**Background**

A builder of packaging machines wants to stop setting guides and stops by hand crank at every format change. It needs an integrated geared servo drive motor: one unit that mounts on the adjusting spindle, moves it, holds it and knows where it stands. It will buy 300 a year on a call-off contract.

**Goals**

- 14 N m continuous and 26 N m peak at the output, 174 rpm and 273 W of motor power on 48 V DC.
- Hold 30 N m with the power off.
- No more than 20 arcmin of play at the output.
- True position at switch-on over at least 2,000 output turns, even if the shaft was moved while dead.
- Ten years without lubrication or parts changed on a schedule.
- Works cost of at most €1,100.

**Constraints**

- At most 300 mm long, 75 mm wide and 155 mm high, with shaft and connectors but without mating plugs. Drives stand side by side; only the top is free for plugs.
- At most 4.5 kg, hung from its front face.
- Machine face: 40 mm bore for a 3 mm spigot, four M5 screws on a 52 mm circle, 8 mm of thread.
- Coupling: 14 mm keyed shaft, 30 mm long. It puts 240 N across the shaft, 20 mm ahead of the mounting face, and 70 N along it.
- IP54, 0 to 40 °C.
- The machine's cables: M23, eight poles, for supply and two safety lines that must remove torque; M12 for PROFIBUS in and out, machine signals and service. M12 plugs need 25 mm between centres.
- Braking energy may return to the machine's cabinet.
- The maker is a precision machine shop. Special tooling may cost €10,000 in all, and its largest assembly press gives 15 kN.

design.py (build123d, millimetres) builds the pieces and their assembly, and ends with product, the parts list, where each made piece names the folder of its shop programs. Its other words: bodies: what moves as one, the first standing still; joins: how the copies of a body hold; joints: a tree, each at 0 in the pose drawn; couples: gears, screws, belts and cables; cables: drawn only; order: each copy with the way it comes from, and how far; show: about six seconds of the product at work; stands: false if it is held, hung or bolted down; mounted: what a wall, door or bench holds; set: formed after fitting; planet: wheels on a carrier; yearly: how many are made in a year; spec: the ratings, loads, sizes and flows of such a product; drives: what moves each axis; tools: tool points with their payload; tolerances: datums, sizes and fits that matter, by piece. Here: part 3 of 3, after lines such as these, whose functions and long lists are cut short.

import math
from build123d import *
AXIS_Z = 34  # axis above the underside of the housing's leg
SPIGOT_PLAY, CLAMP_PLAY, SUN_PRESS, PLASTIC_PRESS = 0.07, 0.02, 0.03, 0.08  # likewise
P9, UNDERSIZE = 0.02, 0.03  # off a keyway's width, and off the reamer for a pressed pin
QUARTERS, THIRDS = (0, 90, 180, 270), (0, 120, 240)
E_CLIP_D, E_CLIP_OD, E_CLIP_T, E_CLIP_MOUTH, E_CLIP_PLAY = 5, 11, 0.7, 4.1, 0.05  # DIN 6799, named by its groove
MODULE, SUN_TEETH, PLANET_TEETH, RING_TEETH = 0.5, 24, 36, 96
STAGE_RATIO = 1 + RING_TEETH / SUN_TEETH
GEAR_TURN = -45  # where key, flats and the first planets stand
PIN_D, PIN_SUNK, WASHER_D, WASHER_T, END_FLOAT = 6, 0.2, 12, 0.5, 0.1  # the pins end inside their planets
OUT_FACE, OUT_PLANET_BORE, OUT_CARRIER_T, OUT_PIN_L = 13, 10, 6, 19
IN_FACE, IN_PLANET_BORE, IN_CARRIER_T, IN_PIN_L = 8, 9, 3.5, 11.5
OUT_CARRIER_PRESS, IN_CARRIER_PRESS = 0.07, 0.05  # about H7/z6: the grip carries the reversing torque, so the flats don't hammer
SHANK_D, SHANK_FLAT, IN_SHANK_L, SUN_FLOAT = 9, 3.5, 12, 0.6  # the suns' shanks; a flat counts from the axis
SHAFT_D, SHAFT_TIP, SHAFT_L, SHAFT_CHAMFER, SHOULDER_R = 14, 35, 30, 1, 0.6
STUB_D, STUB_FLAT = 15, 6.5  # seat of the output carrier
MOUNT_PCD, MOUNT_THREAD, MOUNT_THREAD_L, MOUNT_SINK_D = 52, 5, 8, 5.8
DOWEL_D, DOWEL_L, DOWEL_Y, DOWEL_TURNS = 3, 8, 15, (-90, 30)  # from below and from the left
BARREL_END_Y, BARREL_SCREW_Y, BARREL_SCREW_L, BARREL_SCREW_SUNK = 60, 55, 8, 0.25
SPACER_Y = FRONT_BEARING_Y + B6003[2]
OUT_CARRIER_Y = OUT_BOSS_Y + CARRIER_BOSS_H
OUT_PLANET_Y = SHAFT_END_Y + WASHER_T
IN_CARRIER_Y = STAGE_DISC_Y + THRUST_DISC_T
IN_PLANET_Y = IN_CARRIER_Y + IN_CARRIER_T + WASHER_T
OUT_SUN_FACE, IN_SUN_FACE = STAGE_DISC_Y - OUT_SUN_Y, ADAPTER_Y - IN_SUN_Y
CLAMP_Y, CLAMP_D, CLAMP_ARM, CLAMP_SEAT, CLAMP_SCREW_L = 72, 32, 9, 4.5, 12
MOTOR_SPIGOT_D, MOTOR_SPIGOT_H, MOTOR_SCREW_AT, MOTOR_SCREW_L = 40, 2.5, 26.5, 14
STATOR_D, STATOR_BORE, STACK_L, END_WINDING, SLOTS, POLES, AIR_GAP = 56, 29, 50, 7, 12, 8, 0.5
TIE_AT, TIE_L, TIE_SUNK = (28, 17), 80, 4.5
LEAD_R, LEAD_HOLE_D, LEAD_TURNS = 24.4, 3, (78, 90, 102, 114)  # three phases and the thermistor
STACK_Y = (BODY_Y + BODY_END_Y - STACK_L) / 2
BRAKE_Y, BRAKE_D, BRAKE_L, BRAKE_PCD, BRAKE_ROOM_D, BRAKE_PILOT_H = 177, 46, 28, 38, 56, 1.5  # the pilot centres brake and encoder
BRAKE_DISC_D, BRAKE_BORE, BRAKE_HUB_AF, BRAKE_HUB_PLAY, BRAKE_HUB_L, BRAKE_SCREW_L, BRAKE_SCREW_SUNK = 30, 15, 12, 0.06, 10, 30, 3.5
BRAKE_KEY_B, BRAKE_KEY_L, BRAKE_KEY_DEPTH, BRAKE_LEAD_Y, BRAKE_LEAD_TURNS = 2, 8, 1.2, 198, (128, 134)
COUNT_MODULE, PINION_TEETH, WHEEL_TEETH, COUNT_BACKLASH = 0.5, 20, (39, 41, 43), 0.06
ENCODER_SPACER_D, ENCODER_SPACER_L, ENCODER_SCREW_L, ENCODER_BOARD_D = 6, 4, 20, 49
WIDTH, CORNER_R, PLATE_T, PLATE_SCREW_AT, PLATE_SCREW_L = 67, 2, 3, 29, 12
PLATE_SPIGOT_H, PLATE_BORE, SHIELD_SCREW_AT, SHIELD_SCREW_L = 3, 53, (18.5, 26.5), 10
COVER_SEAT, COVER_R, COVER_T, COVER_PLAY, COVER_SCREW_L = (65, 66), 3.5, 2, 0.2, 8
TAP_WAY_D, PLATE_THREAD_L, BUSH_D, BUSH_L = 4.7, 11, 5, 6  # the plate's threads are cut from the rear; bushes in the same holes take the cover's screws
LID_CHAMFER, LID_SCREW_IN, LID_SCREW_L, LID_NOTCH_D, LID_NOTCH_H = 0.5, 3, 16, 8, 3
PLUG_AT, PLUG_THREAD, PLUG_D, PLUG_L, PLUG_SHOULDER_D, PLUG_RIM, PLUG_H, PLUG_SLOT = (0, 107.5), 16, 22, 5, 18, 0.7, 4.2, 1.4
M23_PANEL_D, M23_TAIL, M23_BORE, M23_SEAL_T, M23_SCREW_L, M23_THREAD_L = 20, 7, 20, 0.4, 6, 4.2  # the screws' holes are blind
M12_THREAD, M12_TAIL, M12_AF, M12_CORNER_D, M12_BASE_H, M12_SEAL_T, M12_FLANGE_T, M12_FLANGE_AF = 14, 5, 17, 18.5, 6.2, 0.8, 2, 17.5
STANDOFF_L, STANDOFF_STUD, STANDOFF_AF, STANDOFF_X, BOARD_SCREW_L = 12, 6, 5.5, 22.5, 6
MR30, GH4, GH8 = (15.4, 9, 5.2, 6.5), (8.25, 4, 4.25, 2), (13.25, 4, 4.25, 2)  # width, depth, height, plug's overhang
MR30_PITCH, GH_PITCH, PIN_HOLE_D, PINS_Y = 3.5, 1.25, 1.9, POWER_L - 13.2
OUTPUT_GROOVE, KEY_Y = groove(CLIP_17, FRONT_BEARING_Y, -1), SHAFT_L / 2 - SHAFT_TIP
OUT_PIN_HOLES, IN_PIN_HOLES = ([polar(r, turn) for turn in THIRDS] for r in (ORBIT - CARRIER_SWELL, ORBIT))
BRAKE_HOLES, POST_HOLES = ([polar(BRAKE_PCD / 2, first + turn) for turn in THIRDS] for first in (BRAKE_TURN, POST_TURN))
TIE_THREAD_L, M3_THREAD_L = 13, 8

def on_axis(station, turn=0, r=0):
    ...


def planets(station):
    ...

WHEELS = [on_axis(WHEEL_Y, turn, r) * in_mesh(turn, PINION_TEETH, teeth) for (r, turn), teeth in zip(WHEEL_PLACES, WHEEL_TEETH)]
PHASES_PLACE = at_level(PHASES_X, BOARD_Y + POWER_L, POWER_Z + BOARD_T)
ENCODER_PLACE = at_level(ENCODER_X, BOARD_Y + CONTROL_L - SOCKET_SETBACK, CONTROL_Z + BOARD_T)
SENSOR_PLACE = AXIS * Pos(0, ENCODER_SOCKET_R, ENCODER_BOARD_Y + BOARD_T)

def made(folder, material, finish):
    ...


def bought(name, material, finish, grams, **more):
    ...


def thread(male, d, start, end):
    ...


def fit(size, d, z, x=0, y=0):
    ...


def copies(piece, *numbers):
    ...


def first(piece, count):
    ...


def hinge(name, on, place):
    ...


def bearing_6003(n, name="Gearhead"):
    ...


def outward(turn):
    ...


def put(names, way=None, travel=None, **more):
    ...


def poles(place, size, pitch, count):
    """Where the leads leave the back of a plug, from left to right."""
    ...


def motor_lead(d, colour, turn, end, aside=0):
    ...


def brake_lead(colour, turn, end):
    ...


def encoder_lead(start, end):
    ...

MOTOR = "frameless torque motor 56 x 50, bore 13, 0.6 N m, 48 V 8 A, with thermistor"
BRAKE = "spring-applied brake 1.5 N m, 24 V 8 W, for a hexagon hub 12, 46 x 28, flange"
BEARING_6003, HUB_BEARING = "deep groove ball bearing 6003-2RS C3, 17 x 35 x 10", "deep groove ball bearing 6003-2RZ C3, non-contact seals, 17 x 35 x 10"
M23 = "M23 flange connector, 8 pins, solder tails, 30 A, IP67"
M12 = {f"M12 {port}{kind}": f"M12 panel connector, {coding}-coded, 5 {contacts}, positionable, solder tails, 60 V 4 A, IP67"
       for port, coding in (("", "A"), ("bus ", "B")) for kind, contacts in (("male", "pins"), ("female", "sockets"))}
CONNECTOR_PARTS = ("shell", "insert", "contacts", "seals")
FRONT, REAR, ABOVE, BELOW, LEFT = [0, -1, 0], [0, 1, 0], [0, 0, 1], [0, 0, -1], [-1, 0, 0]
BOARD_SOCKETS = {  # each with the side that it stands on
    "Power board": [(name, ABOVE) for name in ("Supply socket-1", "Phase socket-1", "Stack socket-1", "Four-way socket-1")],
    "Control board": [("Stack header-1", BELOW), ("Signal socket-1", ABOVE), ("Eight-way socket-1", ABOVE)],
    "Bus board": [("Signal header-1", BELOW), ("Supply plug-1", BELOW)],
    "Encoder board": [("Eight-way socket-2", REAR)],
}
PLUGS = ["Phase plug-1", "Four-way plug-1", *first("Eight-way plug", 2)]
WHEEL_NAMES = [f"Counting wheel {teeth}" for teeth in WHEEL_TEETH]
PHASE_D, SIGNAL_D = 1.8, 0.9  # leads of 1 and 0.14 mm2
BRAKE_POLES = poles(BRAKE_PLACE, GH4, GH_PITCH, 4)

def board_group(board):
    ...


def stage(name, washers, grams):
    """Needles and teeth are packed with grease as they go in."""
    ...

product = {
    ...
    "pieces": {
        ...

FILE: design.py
        **{f"{name} board": made(f"{name.lower()}_board", "FR4", "green plastic") for name in ("Power", "Control", "Bus", "Encoder")},
        "Output key": bought("parallel key DIN6885 A 5 x 5 x 25, steel C45", "steel C45", "bright steel", 4.7),
        "Brake key": bought("parallel key DIN6885 A 2 x 2 x 8, steel C45", "steel C45", "bright steel", 0.24),
        "Gearhead bearing outer ring": bought(BEARING_6003, "bearing steel 100Cr6", "bright steel", 26),
        "Gearhead bearing inner ring": bought(BEARING_6003, "bearing steel 100Cr6", "bright steel", 12),
        "Gearhead bearing seals": bought(BEARING_6003, "rubber NBR", "#3a221f rubber", 1),
        "Hub bearing outer ring": bought(HUB_BEARING, "bearing steel 100Cr6", "bright steel", 26),
        "Hub bearing inner ring": bought(HUB_BEARING, "bearing steel 100Cr6", "bright steel", 12),
        "Hub bearing seals": bought(HUB_BEARING, "rubber NBR", "black rubber", 1),
        "Front bearing outer ring": {"bought": "BEARING 6001", "grams": 15},
        "Front bearing inner ring": {"bought": "BEARING 6001", "grams": 7},
        "Rear bearing outer ring": {"bought": "BEARING 6000", "grams": 13},
        "Rear bearing inner ring": {"bought": "BEARING 6000", "grams": 6},
        "Shaft circlip 17": bought("shaft circlip DIN 471 17 x 1, groove 16.2 x 1.1", "spring steel", "blackened spring steel", 0.8, flexible=True),
        "Shaft circlip 12": bought("shaft circlip DIN 471 12 x 1, groove 11.5 x 1.1", "spring steel", "blackened spring steel", 0.5, flexible=True),
        "Bore circlip 35": bought("bore circlip DIN 472 35 x 1.5, groove 37 x 1.6", "spring steel", "blackened spring steel", 3.3, flexible=True),
        "Bore circlip 28": bought("bore circlip DIN 472 28 x 1.2, groove 29.4 x 1.3", "spring steel", "blackened spring steel", 1.8, flexible=True),
        "Wave washer": bought("wave spring washer for bearing 6000, 25.6 x 21.4 x 0.3, free height 2.2, 30 N at 1.4", "spring steel", "bright steel", 0.4, flexible=True),
        "Flange dowel": bought("hardened dowel pin 3 m6 x 8, steel, ISO 8734", "hardened steel, 60 HRC", "ground steel", 0.4),
        "Output pin": bought("hardened and ground roller pin 6 h5 x 19, length h13", "bearing steel 100Cr6, 60 HRC", "ground steel", 4.2),
        "Input pin": bought("hardened and ground roller pin 6 h5 x 11.5, length h13", "bearing steel 100Cr6, 60 HRC", "ground steel", 2.6),
        "Wheel axle": bought("hardened dowel pin 2.5 m6 x 6, steel, ISO 8734", "hardened steel, 60 HRC", "ground steel", 0.23),
        "Output needle cage": bought("needle roller bearing cage K 6 x 10 x 13", "bearing steel 100Cr6", "bright steel", 2.5),
        "Input needle cage": bought("needle roller bearing cage K 6 x 9 x 8", "bearing steel 100Cr6", "bright steel", 0.9),
        "Thrust washer": bought("hardened thrust washer 6 x 12 x 0.5", "hardened steel, 58 HRC", "steel", 0.33),
        "Access cap": bought("barbed push-in cap for an 8 mm hole", "LDPE", "black plastic", 0.2),
        "Stator stack": bought(MOTOR, "laminated silicon steel", "steel", 440),
        "Stator winding": bought(MOTOR, "copper", "copper", 170),
        "Stator insulator": bought(MOTOR, "PA6-GF30", "beige plastic", 4),
        "Rotor core": bought(MOTOR, "steel", "steel", 97),
        "Rotor magnets": bought(MOTOR, "neodymium", "nickel", 70),
        "Rotor bandage": bought(MOTOR, "glass fibre", "#c9b26b plastic", 2.5),
        "Brake body": bought(BRAKE, "mild steel S235", "zinc steel", 205, threads=[thread(False, 3, [x, y, BRAKE_L], [x, y, BRAKE_L - M3_THREAD_L]) for x, y in POST_HOLES]),
        "Brake armature": bought(BRAKE, "mild steel S235", "nitrided grey steel", 31),
        "Brake disc": bought(BRAKE, "resin-bonded friction lining", "black linings", 5),
        "Brake hub": bought("hexagon hub 12 x 10 for a holding brake, bore 8, keyway 2", "steel C45", "blackened steel", 5.5),
        "Brake hub clip": {"bought": f"DIN6799 {E_CLIP_D}"},
        "Encoder magnet": bought("diametral disc magnet 4 x 2.5", "neodymium", "nickel", 0.24),
        "Encoder spacer": bought("aluminium round spacer M3 x 4, plain, outside 6", "aluminium", "plain aluminium", 0.22),
        "Standoff": bought("brass board pillar M3 x 12, hexagon 5.5, stud 6", "brass", "brass", 2.67,
                           threads=[thread(True, 3, [0, 0, 0], [0, 0, -STANDOFF_STUD]), thread(False, 3, [0, 0, STANDOFF_L], [0, 0, STANDOFF_L - STANDOFF_STUD])]),
        "Cover bush": bought("self-tapping threaded bush M3 x 6, outside 5 x 0.5, for light alloys", "stainless steel 303", "stainless steel", 0.55,
                             threads=[thread(True, BUSH_D, [0, 0, BUSH_L], [0, 0, 0]) | {"pitch": -0.5}, thread(False, 3, [0, 0, BUSH_L], [0, 0, 0])]),
        "Screw seal": bought("flat sealing ring DIN 7603 3.5 x 6 x 1, copper, for M3", "copper", "copper", 0.17),
        "Lead sleeve": bought("insulating sleeve 2 x 3, 15 long", "silicone", "white rubber", 0.07),
        "Barrel O-ring": {"bought": "ORING 51x1"},
        "Bearing O-ring": {"bought": "ORING 35x1.5"},
        "Flange O-ring": {"bought": "ORING 40x1"},
        "Body O-ring": {"bought": "ORING 56x1"},
        "Motor O-ring": {"bought": "ORING 56x1.5"},
        "Plug O-ring": {"bought": "ORING 18x1.5"},
        "Plate O-ring": bought("O-ring 69 x 1.2, NBR", "rubber NBR", "black rubber", 0.3),
        "Lid O-ring": bought("O-ring 120 x 1.2, NBR", "rubber NBR", "black rubber", 0.5),
        "Access plug": bought("slotted blanking plug M16 x 1.5, domed head 22", "brass, nickel plated", "nickel", 14, threads=[thread(True, PLUG_THREAD, [0, 0, 0], [0, 0, -PLUG_L])]),
        "Light pipe": bought("press-fit light pipe 3 x 9.5, sealed", "PC", "clear", 0.1),  # its crush ribs are drawn plain
        "M23 shell": bought(M23, "brass, nickel plated", "nickel", 36),
        "M23 insert": bought(M23, "PA6-GF30 V0", "#8a6d24 plastic", 6),
        "M23 contacts": bought(M23, "brass, gold plated", "gold", 4),
        "M23 seals": bought(M23, "rubber FKM", "black rubber", 0.4),
        **{f"{port} {part}": bought(name, *data, **more) for port, name in M12.items() for part, data, more in (
            ("shell", ("brass, nickel plated", "nickel", 17), {"threads": [thread(True, M12_THREAD, [0, 0, 0], [0, 0, -M12_TAIL])]}),
            ("insert", ("PA6-GF30 V0", "black plastic", 2), {}), ("contacts", ("brass, gold plated", "gold", 0.7), {}), ("seals", ("rubber FKM", "black rubber", 0.2), {}))},
        "Stack socket": bought("board-to-board socket 2 x 12, pitch 1.27, 1 A", "LCP", "black plastic", 0.5),
        "Stack header": bought("board-to-board pin header 2 x 12, pitch 1.27, 1 A, for 12 mm", "LCP", "black plastic", 0.8),
        "Signal socket": bought("board-to-board socket 2 x 10, pitch 2.54, 7.5 high, 3 A", "LCP", "black plastic", 1.5),
        "Signal header": bought("board-to-board pin header 2 x 10, pitch 2.54, 3 A", "LCP", "black plastic", 1.3),
        "Supply socket": bought("elevated board-to-board socket 2 x 7, pitch 2.54, 18.7 high, 3 A a contact, 18 A a pole", "LCP", "black plastic", 2.6),
        "Supply plug": bought("board-to-board pin header 2 x 7, pitch 2.54, 3 A a contact, 18 A a pole", "LCP", "black plastic", 1),
        "Phase socket": bought("board connector MR30PW, 3 poles, 15 A, 30 A peak", "PA6", "yellow plastic", 2),
        "Phase plug": bought("cable plug MR30, 3 poles, 15 A, 30 A peak", "PA6", "yellow plastic", 1.6),
        "Four-way socket": bought("board connector JST GH, 4 poles, 1 A", "PA9T", "beige plastic", 0.2),
        "Four-way plug": bought("cable plug JST GH, 4 poles, 1 A", "PBT", "white plastic", 0.1),
        "Eight-way socket": bought("board connector JST GH, 8 poles, 1 A", "PA9T", "beige plastic", 0.3),
        "Eight-way plug": bought("cable plug JST GH, 8 poles, 1 A", "PBT", "white plastic", 0.2),
        "Barrel screw": {"bought": f"ISO10642 M3x{BARREL_SCREW_L}", "finish": "blackened steel"},
        "Clamp screw": {"bought": f"ISO4762 M4x{CLAMP_SCREW_L}", "finish": "blackened steel"},
        "Motor screw": {"bought": f"ISO4762 M4x{MOTOR_SCREW_L}", "finish": "blackened steel"},
        "Tie screw": {"bought": f"ISO4762 M4x{TIE_L}"},
        "Brake screw": {"bought": f"ISO4762 M3x{BRAKE_SCREW_L}"},
        "Encoder screw": {"bought": f"ISO4762 M3x{ENCODER_SCREW_L}", "finish": "stainless steel"},
        "Shield screw": {"bought": f"ISO4762 M3x{SHIELD_SCREW_L}"},
        "Plate screw": {"bought": f"ISO4762 M4x{PLATE_SCREW_L}", "finish": "zinc steel"},
        "Cover screw": {"bought": f"ISO7380 M3x{COVER_SCREW_L}", "finish": "stainless steel"},
        "Board screw": {"bought": f"ISO7380 M3x{BOARD_SCREW_L}"},
        "Lid screw": {"bought": f"ISO4762 M3x{LID_SCREW_L}", "finish": "stainless steel"},
        "M23 screw": {"bought": f"ISO7380 M2.5x{M23_SCREW_L}", "finish": "stainless steel"},
    },
    "bodies": {
        "frame": ["Output flange-1"],
        "output": ["Output shaft-1", "Output key-1", "Output carrier-1", "Bearing spacer-1", "Shaft circlip 17-1", *first("Gearhead bearing inner ring", 2),
                   *first("Output pin", 3), *first("Thrust washer", 3)],
        **{f"{name.lower()} planet {n}": [f"{name} planet-{n}", f"{name} needle cage-{n}"] for name in ("Output", "Input") for n in (1, 2, 3)},
        "input carrier": ["Input carrier-1", "Output sun-1", "Stage disc-1", *first("Input pin", 3), *copies("Thrust washer", 4, 5, 6)],
        "rotor": ["Rotor shaft-1", "Rotor core-1", "Rotor magnets-1", "Rotor bandage-1", "Front bearing inner ring-1", "Rear bearing inner ring-1", "Shaft circlip 12-1",
                  "Input sun-1", "Input hub-1", "Clamp screw-1", "Hub bearing inner ring-1", "Shaft circlip 17-2",
                  "Brake disc-1", "Brake hub-1", "Brake hub clip-1", "Brake key-1", "Encoder pinion-1", "Encoder magnet-4"],
        **{name.lower(): [f"{name}-1", f"Encoder magnet-{n}"] for n, name in enumerate(WHEEL_NAMES, 1)},
    },
    "joins": [
        *[[a, b, "press"] for a, b in (
            *[(name, seat) for name in first("Flange dowel", 2) for seat in ("Ring barrel-1", "Output flange-1")], ("Output key-1", "Output shaft-1"),
            ("Output carrier-1", "Output shaft-1"), ("Output sun-1", "Input carrier-1"), ("Input sun-1", "Input hub-1"), ("Access cap-1", "Adapter-1"),
            *[(name, "Output flange-1") for name in first("Gearhead bearing outer ring", 2)], *[(name, "Rear shield-1") for name in first("Lead sleeve", 4)],
            *[(name, "Output shaft-1") for name in first("Gearhead bearing inner ring", 2)], ("Hub bearing inner ring-1", "Input hub-1"), ("Hub bearing outer ring-1", "Adapter-1"),
            *[(f"{name} pin-{n}", f"{name} carrier-1") for name in ("Output", "Input") for n in (1, 2, 3)],
            ("Front bearing outer ring-1", "Front shield-1"),
            *[(name, "Rotor shaft-1") for name in ("Front bearing inner ring-1", "Rear bearing inner ring-1", "Brake key-1", "Brake hub-1")],
            *[(name, "Encoder frame-1") for name in first("Wheel axle", 3)], *[(name, "Lid-1") for name in first("Light pipe", 3)],
            *[(f"{port} insert-1", f"{port} {part}-1") for port in ("M23", *M12) for part in ("shell", "contacts")])],
        *[[plug, plug.replace("plug", "socket"), "press"] for plug in PLUGS],  # the small plugs latch and the large one grips by sprung contacts
        *[[f"{name}-1", f"Encoder magnet-{n}", "stake"] for n, name in enumerate(WHEEL_NAMES, 1)],  # with a hot tip
        ["Output flange-1", "Ring barrel-1", "glue"], ["Encoder pinion-1", "Rotor shaft-1", "glue"],  # anaerobic retaining compound
        ["Encoder magnet-4", "Encoder pinion-1", "glue"], ["Cover gasket-1", "Rear cover-1", "glue"],
        ["Stator stack-1", "Motor body-1", "glue"],  # in a fixture that centres it lengthwise
        ["Rotor core-1", "Rotor shaft-1", "glue"], ["Thermal pad-1", "Housing-1", "glue"],
        *[[screw, seat, "glue"] for screws, seat in (  # medium threadlocker, where screws spin or shake
            (["Clamp screw-1"], "Input hub-1"), (first("Barrel screw", 4), "Adapter-1"), (first("Brake screw", 3), "Rear shield-1"),
            (first("Encoder screw", 3), "Brake body-1"), (first("Shield screw", 4), "Rear shield-1")) for screw in screws],
        ["Input hub-1", "Rotor shaft-1", "clamp"],
        *[[socket, f"{board}-1", "solder"] for board, sockets in BOARD_SOCKETS.items() for socket, _ in sockets],
        *[[f"{port} contacts-1", "Bus board-1", "solder"] for port in ("M23", *M12)],
    ],

    "joints": [
        hinge("output", "frame", on_axis(SPACER_Y)),
        *[hinge(f"output planet {n}", "output", place) for n, place in enumerate(planets(OUT_PLANET_Y + OUT_FACE / 2), 1)],
        hinge("input carrier", "frame", on_axis(IN_CARRIER_Y)),
        *[hinge(f"input planet {n}", "input carrier", place) for n, place in enumerate(planets(IN_PLANET_Y + IN_FACE / 2), 1)],
        hinge("rotor", "frame", on_axis(STACK_Y + STACK_L / 2)),
        *[hinge(name.lower(), "frame", place) for name, place in zip(WHEEL_NAMES, WHEELS)],
    ],
    "couples": [
        *[{"follows": f"output planet {n}", "drive": "output", "ratio": -RING_TEETH / PLANET_TEETH, "between": [f"Output planet-{n}", "Ring barrel-1"], "planet": True} for n in (1, 2, 3)],
        {"follows": "input carrier", "drive": "output", "ratio": STAGE_RATIO, "between": ["Output sun-1", "Output planet-1"], "planet": True},
        *[{"follows": f"input planet {n}", "drive": "input carrier", "ratio": -RING_TEETH / PLANET_TEETH, "between": [f"Input planet-{n}", "Ring barrel-1"], "planet": True} for n in (1, 2, 3)],
        {"follows": "rotor", "drive": "input carrier", "ratio": STAGE_RATIO, "between": ["Input sun-1", "Input planet-1"], "planet": True},
        *[{"follows": name.lower(), "drive": "rotor", "ratio": -PINION_TEETH / teeth, "between": [f"{name}-1", "Encoder pinion-1"]} for name, teeth in zip(WHEEL_NAMES, WHEEL_TEETH)],
    ],
    # 0.6 and 1.1 N m at the motor, 25:1, 95 % efficient; 4350 rpm at 48 V
    "drives": [{"joint": "output", "by": ["Stator stack-1", "Rotor magnets-1"], "rated": 14, "peak": 26, "speed": 4350 * 6 / STAGE_RATIO**2, "brake": True}],
    "tools": [{"on": "Output shaft-1", "at": [0, KEY_Y, AXIS_Z], "payload_kg": 24}],
    # The contacts of all five connectors are soldered in the bus board, which plugs into the other boards as the lid goes on.
    # Motor rail: 24 to 48 V, 8 A (15 A peak) from the cabinet's fused supply, by two M23 pins and the supply plug to the power board's bridge.
    #   Braking energy flows back the same way, to the cabinet's chopper. If that way opens, the bridge stops at 58 V and a surge diode holds the link under 72 V.
    # Logic rail: 24 V, 0.3 A by two M23 pins to a fused, isolating converter on the bus board: 5 V, and from it 3.3 V, 0.2 A for processor and encoder.
    #   Logic, inputs and outputs, service port and bus each have a return of their own, isolated from the motor's.
    # Brake rail: 24 V, 0.4 A, made from the motor rail behind a 1 A fuse. Gate rail: 12 V, 0.03 A, made from it behind two switches in series,
    #   which the two safe-torque-off pins of the M23 hold on. The machine's stop button opens both: the bridge goes dead and the brake falls in.
    #   Each of the two inputs is on from 15 V and off up to 5 V, and bears reversed poles.
    #   The M23's earth pin is bonded to its shell, and so to lid and housing.
    # Motor: three leads to the bridge by the MR30 plug. Brake (24 V 0.33 A, fused at 0.63 A) and winding thermistor: two leads each to the four-way plug.
    #   The brake has a switch in each lead. Each needs safe torque off lifted and its own signal from the processor, which reads the coil's voltage back.
    # Encoder: eight leads (3.3 V, ground, clock, data and four selects) to the control board.
    # Inputs and outputs, A-coded pins: 1 24 V from the machine, 2 and 4 inputs, 3 return, 5 output of 0.1 A, proof against shorts.
    # Service port, A-coded sockets: 2 and 4 RS-232, 3 return. PROFIBUS in and out, B-coded: 2 A, 3 return, 4 B; 1 feeds the terminator, on the sockets only.
    "cables": [
        *[motor_lead(PHASE_D, *wire) for wire in zip(("red", "yellow", "blue"), LEAD_TURNS, poles(PHASES_PLACE, MR30, MR30_PITCH, 3))],
        *[motor_lead(SIGNAL_D, "white", LEAD_TURNS[3], end, side * SIGNAL_D / 2) for side, end in zip((-1, 1), BRAKE_POLES)],
        *[brake_lead(*wire) for wire in zip(("red", "black"), BRAKE_LEAD_TURNS, BRAKE_POLES[2:])],
        *[encoder_lead(*ends) for ends in zip(poles(SENSOR_PLACE, GH8, GH_PITCH, 8), poles(ENCODER_PLACE, GH8, GH_PITCH, 8))],
    ],
    "order": [
        put("Output flange-1"), put("Bore circlip 35-1", REAR, 20), put(bearing_6003(2), REAR, 20), put("Bearing spacer-1", FRONT, 20), put(bearing_6003(1), FRONT, 20),
        {"group": "output shaft", "steps": [put("Output carrier-1"), put(first("Output pin", 3), REAR, 10), put("Output shaft-1", FRONT, 10)]},
        put("@output shaft", REAR, 60), put("Shaft circlip 17-1", FRONT, 40),
        put("Ring barrel-1", REAR, 40), *[put(f"Flange dowel-{n}", outward(turn), 10) for n, turn in enumerate(DOWEL_TURNS, 1)],
        *stage("Output", (1, 2, 3), 4),
        {"group": "input carrier", "steps": [put("Input carrier-1"), put(first("Input pin", 3), REAR, 10), put("Stage disc-1", FRONT, 5), put("Output sun-1", FRONT, 10)]},
        put("@input carrier", REAR, 40), *stage("Input", (4, 5, 6), 3), put("Thrust disc-1", REAR, 15), put("Barrel O-ring-1", REAR, 15),
        {"group": "adapter", "steps": [
            put("Adapter-1"), put("Bearing O-ring-1", REAR, 35), put(bearing_6003(1, "Hub"), REAR, 40), put("Bore circlip 35-2", REAR, 30),
            {"group": "hub", "steps": [put("Input hub-1"), put("Input sun-1", FRONT, 15)]},
            put("@hub", REAR, 50), put("Shaft circlip 17-2", FRONT, 15)]},
        put("@adapter", REAR, 25),
        *[put(f"Barrel screw-{n}", outward(turn), 10) for n, turn in enumerate(QUARTERS, 1)],
        {"group": "motor", "steps": [
            put("Front shield-1"), put(["Front bearing outer ring-1", "Front bearing inner ring-1"], REAR, 25), put("Bore circlip 28-1", REAR, 15),
            {"group": "rotor", "steps": [put("Rotor shaft-1"), put(["Rotor core-1", "Rotor magnets-1", "Rotor bandage-1"], REAR, 110),
                                         put(["Rear bearing outer ring-1", "Rear bearing inner ring-1"], REAR, 50), put("Brake key-1", LEFT, 5),
                                         put("Brake hub-1", REAR, 35),  # pressed while the bare shaft stands on its front end
                                         put("Brake hub clip-1", ABOVE, 12)]},
            put("@rotor", REAR, 45), put("Shaft circlip 12-1", FRONT, 25),
            {"group": "stator", "steps": [put("Motor body-1"), put(["Stator stack-1", "Stator winding-1", *first("Stator insulator", 2)], REAR, 65)]},
            put("Body O-ring-1", REAR, 115), put("@stator", REAR, 115), put(["Body O-ring-2", "Wave washer-1"], REAR, 60), put("Rear shield-1", REAR, 60),
            put(first("Tie screw", 4), FRONT, 85), put(first("Lead sleeve", 4), REAR, 30)]},
        put("Flange O-ring-1", REAR, 5), put("@motor", REAR, 25), put(first("Motor screw", 4), REAR, 16), put("Clamp screw-1", LEFT, 45), put("Access cap-1", LEFT, 10),
        put("Motor O-ring-1", REAR, 45),
        {"group": "housing", "steps": [
            put("Housing-1"), put(first("Cover bush", 4), REAR, 10),
            {"group": "plate", "steps": [put("Motor plate-1"), put("Plate O-ring-1", REAR, 5)]}, put("@plate", FRONT, 105), put(first("Plate screw", 4), FRONT, 15)]},
        put("@housing", REAR, 140),  # the motor's five leads pass the plate's bore while this is still empty, and are laid up into the bay
        put(first("Screw seal", 4), REAR, 50), put(first("Shield screw", 4), REAR, 60),
        put(["Brake body-1", "Brake armature-1", "Brake disc-1"], REAR, 60), put(first("Brake screw", 3), REAR, 65),
        {"group": "pinion", "steps": [put("Encoder pinion-1"), put("Encoder magnet-4", REAR, 5)]}, put("@pinion", REAR, 30),
        {"group": "frame", "steps": [put("Encoder frame-1"), put(first("Wheel axle", 3), REAR, 10)]}, put("@frame", REAR, 35),
        *[step for n, name in enumerate(WHEEL_NAMES, 1) for step in (
            {"group": name, "steps": [put(f"{name}-1"), put(f"Encoder magnet-{n}", REAR, 5)]}, put(f"@{name}", REAR, 30, grease="a film of plastics grease on axle and teeth"))],
        put("Encoder retainer-1", REAR, 25), put(first("Encoder spacer", 3), REAR, 25),
        board_group("Encoder board"), put("@Encoder board", REAR, 20), put(first("Encoder screw", 3), REAR, 40), put("Eight-way plug-2", ABOVE, 6),
        put("Thermal pad-1", ABOVE, 35), board_group("Power board"), put("@Power board", ABOVE, 35), put(first("Standoff", 6), ABOVE, 35),
        put(["Phase plug-1", "Four-way plug-1"], REAR, 8),  # fitted to the motor's leads once these are through the rear shield
        board_group("Control board"), put("@Control board", ABOVE, 30), put(first("Board screw", 6), ABOVE, 20), put("Eight-way plug-1", REAR, 6),
        {"group": "cover", "steps": [put("Rear cover-1"), put("Cover gasket-1", FRONT, 5)]}, put("@cover", REAR, 10), put(first("Cover screw", 4), REAR, 12),
        {"group": "lid", "steps": [
            put("Lid-1"), put(first("Light pipe", 3), ABOVE, 12), *[put([f"{port} {part}-1" for part in CONNECTOR_PARTS], ABOVE, 16) for port in ("M23", *M12)],
            put(first("M23 screw", 4), ABOVE, 30), put("Plug O-ring-1", ABOVE, 5), put("Access plug-1", ABOVE, 8),
            board_group("Bus board"), put("@Bus board", BELOW, 12), put(copies("Board screw", *range(7, 13)), BELOW, 15)]},  # then the contacts are soldered
        put("Lid O-ring-1", ABOVE, 10), put("@lid", ABOVE, 15), put(first("Lid screw", 4), ABOVE, 20),
        put("Output key-1", outward(GEAR_TURN), 6),
    ],
    "show": [{"move": {"output": 180}, "seconds": 1.5}, {"move": {"output": 360}, "seconds": 1.5}, {"move": {"output": 405}, "seconds": 1}, {"move": {"output": 0}, "seconds": 2}],
    "tolerances": {  # the press fits that carry the torque
        "Output shaft": {"features": [fit("h6", STUB_D + OUT_CARRIER_PRESS, OUT_CARRIER_Y + OUT_CARRIER_T / 2)]},
        "Output carrier": {"features": [fit("H7", STUB_D, OUT_CARRIER_T / 2), *[fit("H6", PIN_D - UNDERSIZE, OUT_CARRIER_T / 2, *hole) for hole in OUT_PIN_HOLES]]},
        "Output sun": {"features": [fit("h6", SHANK_D + IN_CARRIER_PRESS, OUT_SUN_FACE + IN_CARRIER_T / 2)]},
        "Input carrier": {"features": [fit("H7", SHANK_D, IN_CARRIER_T / 2)]},
        "Input sun": {"features": [fit("h6", SHANK_D + SUN_PRESS, IN_SUN_FACE + IN_SHANK_L / 2)]},
        "Input hub": {"features": [fit("H7", SHANK_D, IN_SHANK_L / 2)]},
    },
    "stands": False,
    "mounted": ["Output flange-1"],
    "spec": {
        "grams": 3500,
        "size": [WIDTH, None, None], "volts": 48, "watts": 273, "ip": 54,
        "mates": [["Output flange-1", f"PCD {MOUNT_PCD}"]],
        "loads": [{"on": "Output shaft-1", "newtons": 240, "way": BELOW, "at": [0, KEY_Y, AXIS_Z]}, {"on": "Output shaft-1", "newtons": 70, "way": REAR, "at": [0, -SHAFT_TIP, AXIS_Z]},
                  {"joint": "output", "newton_metres": 26}],
    },
}
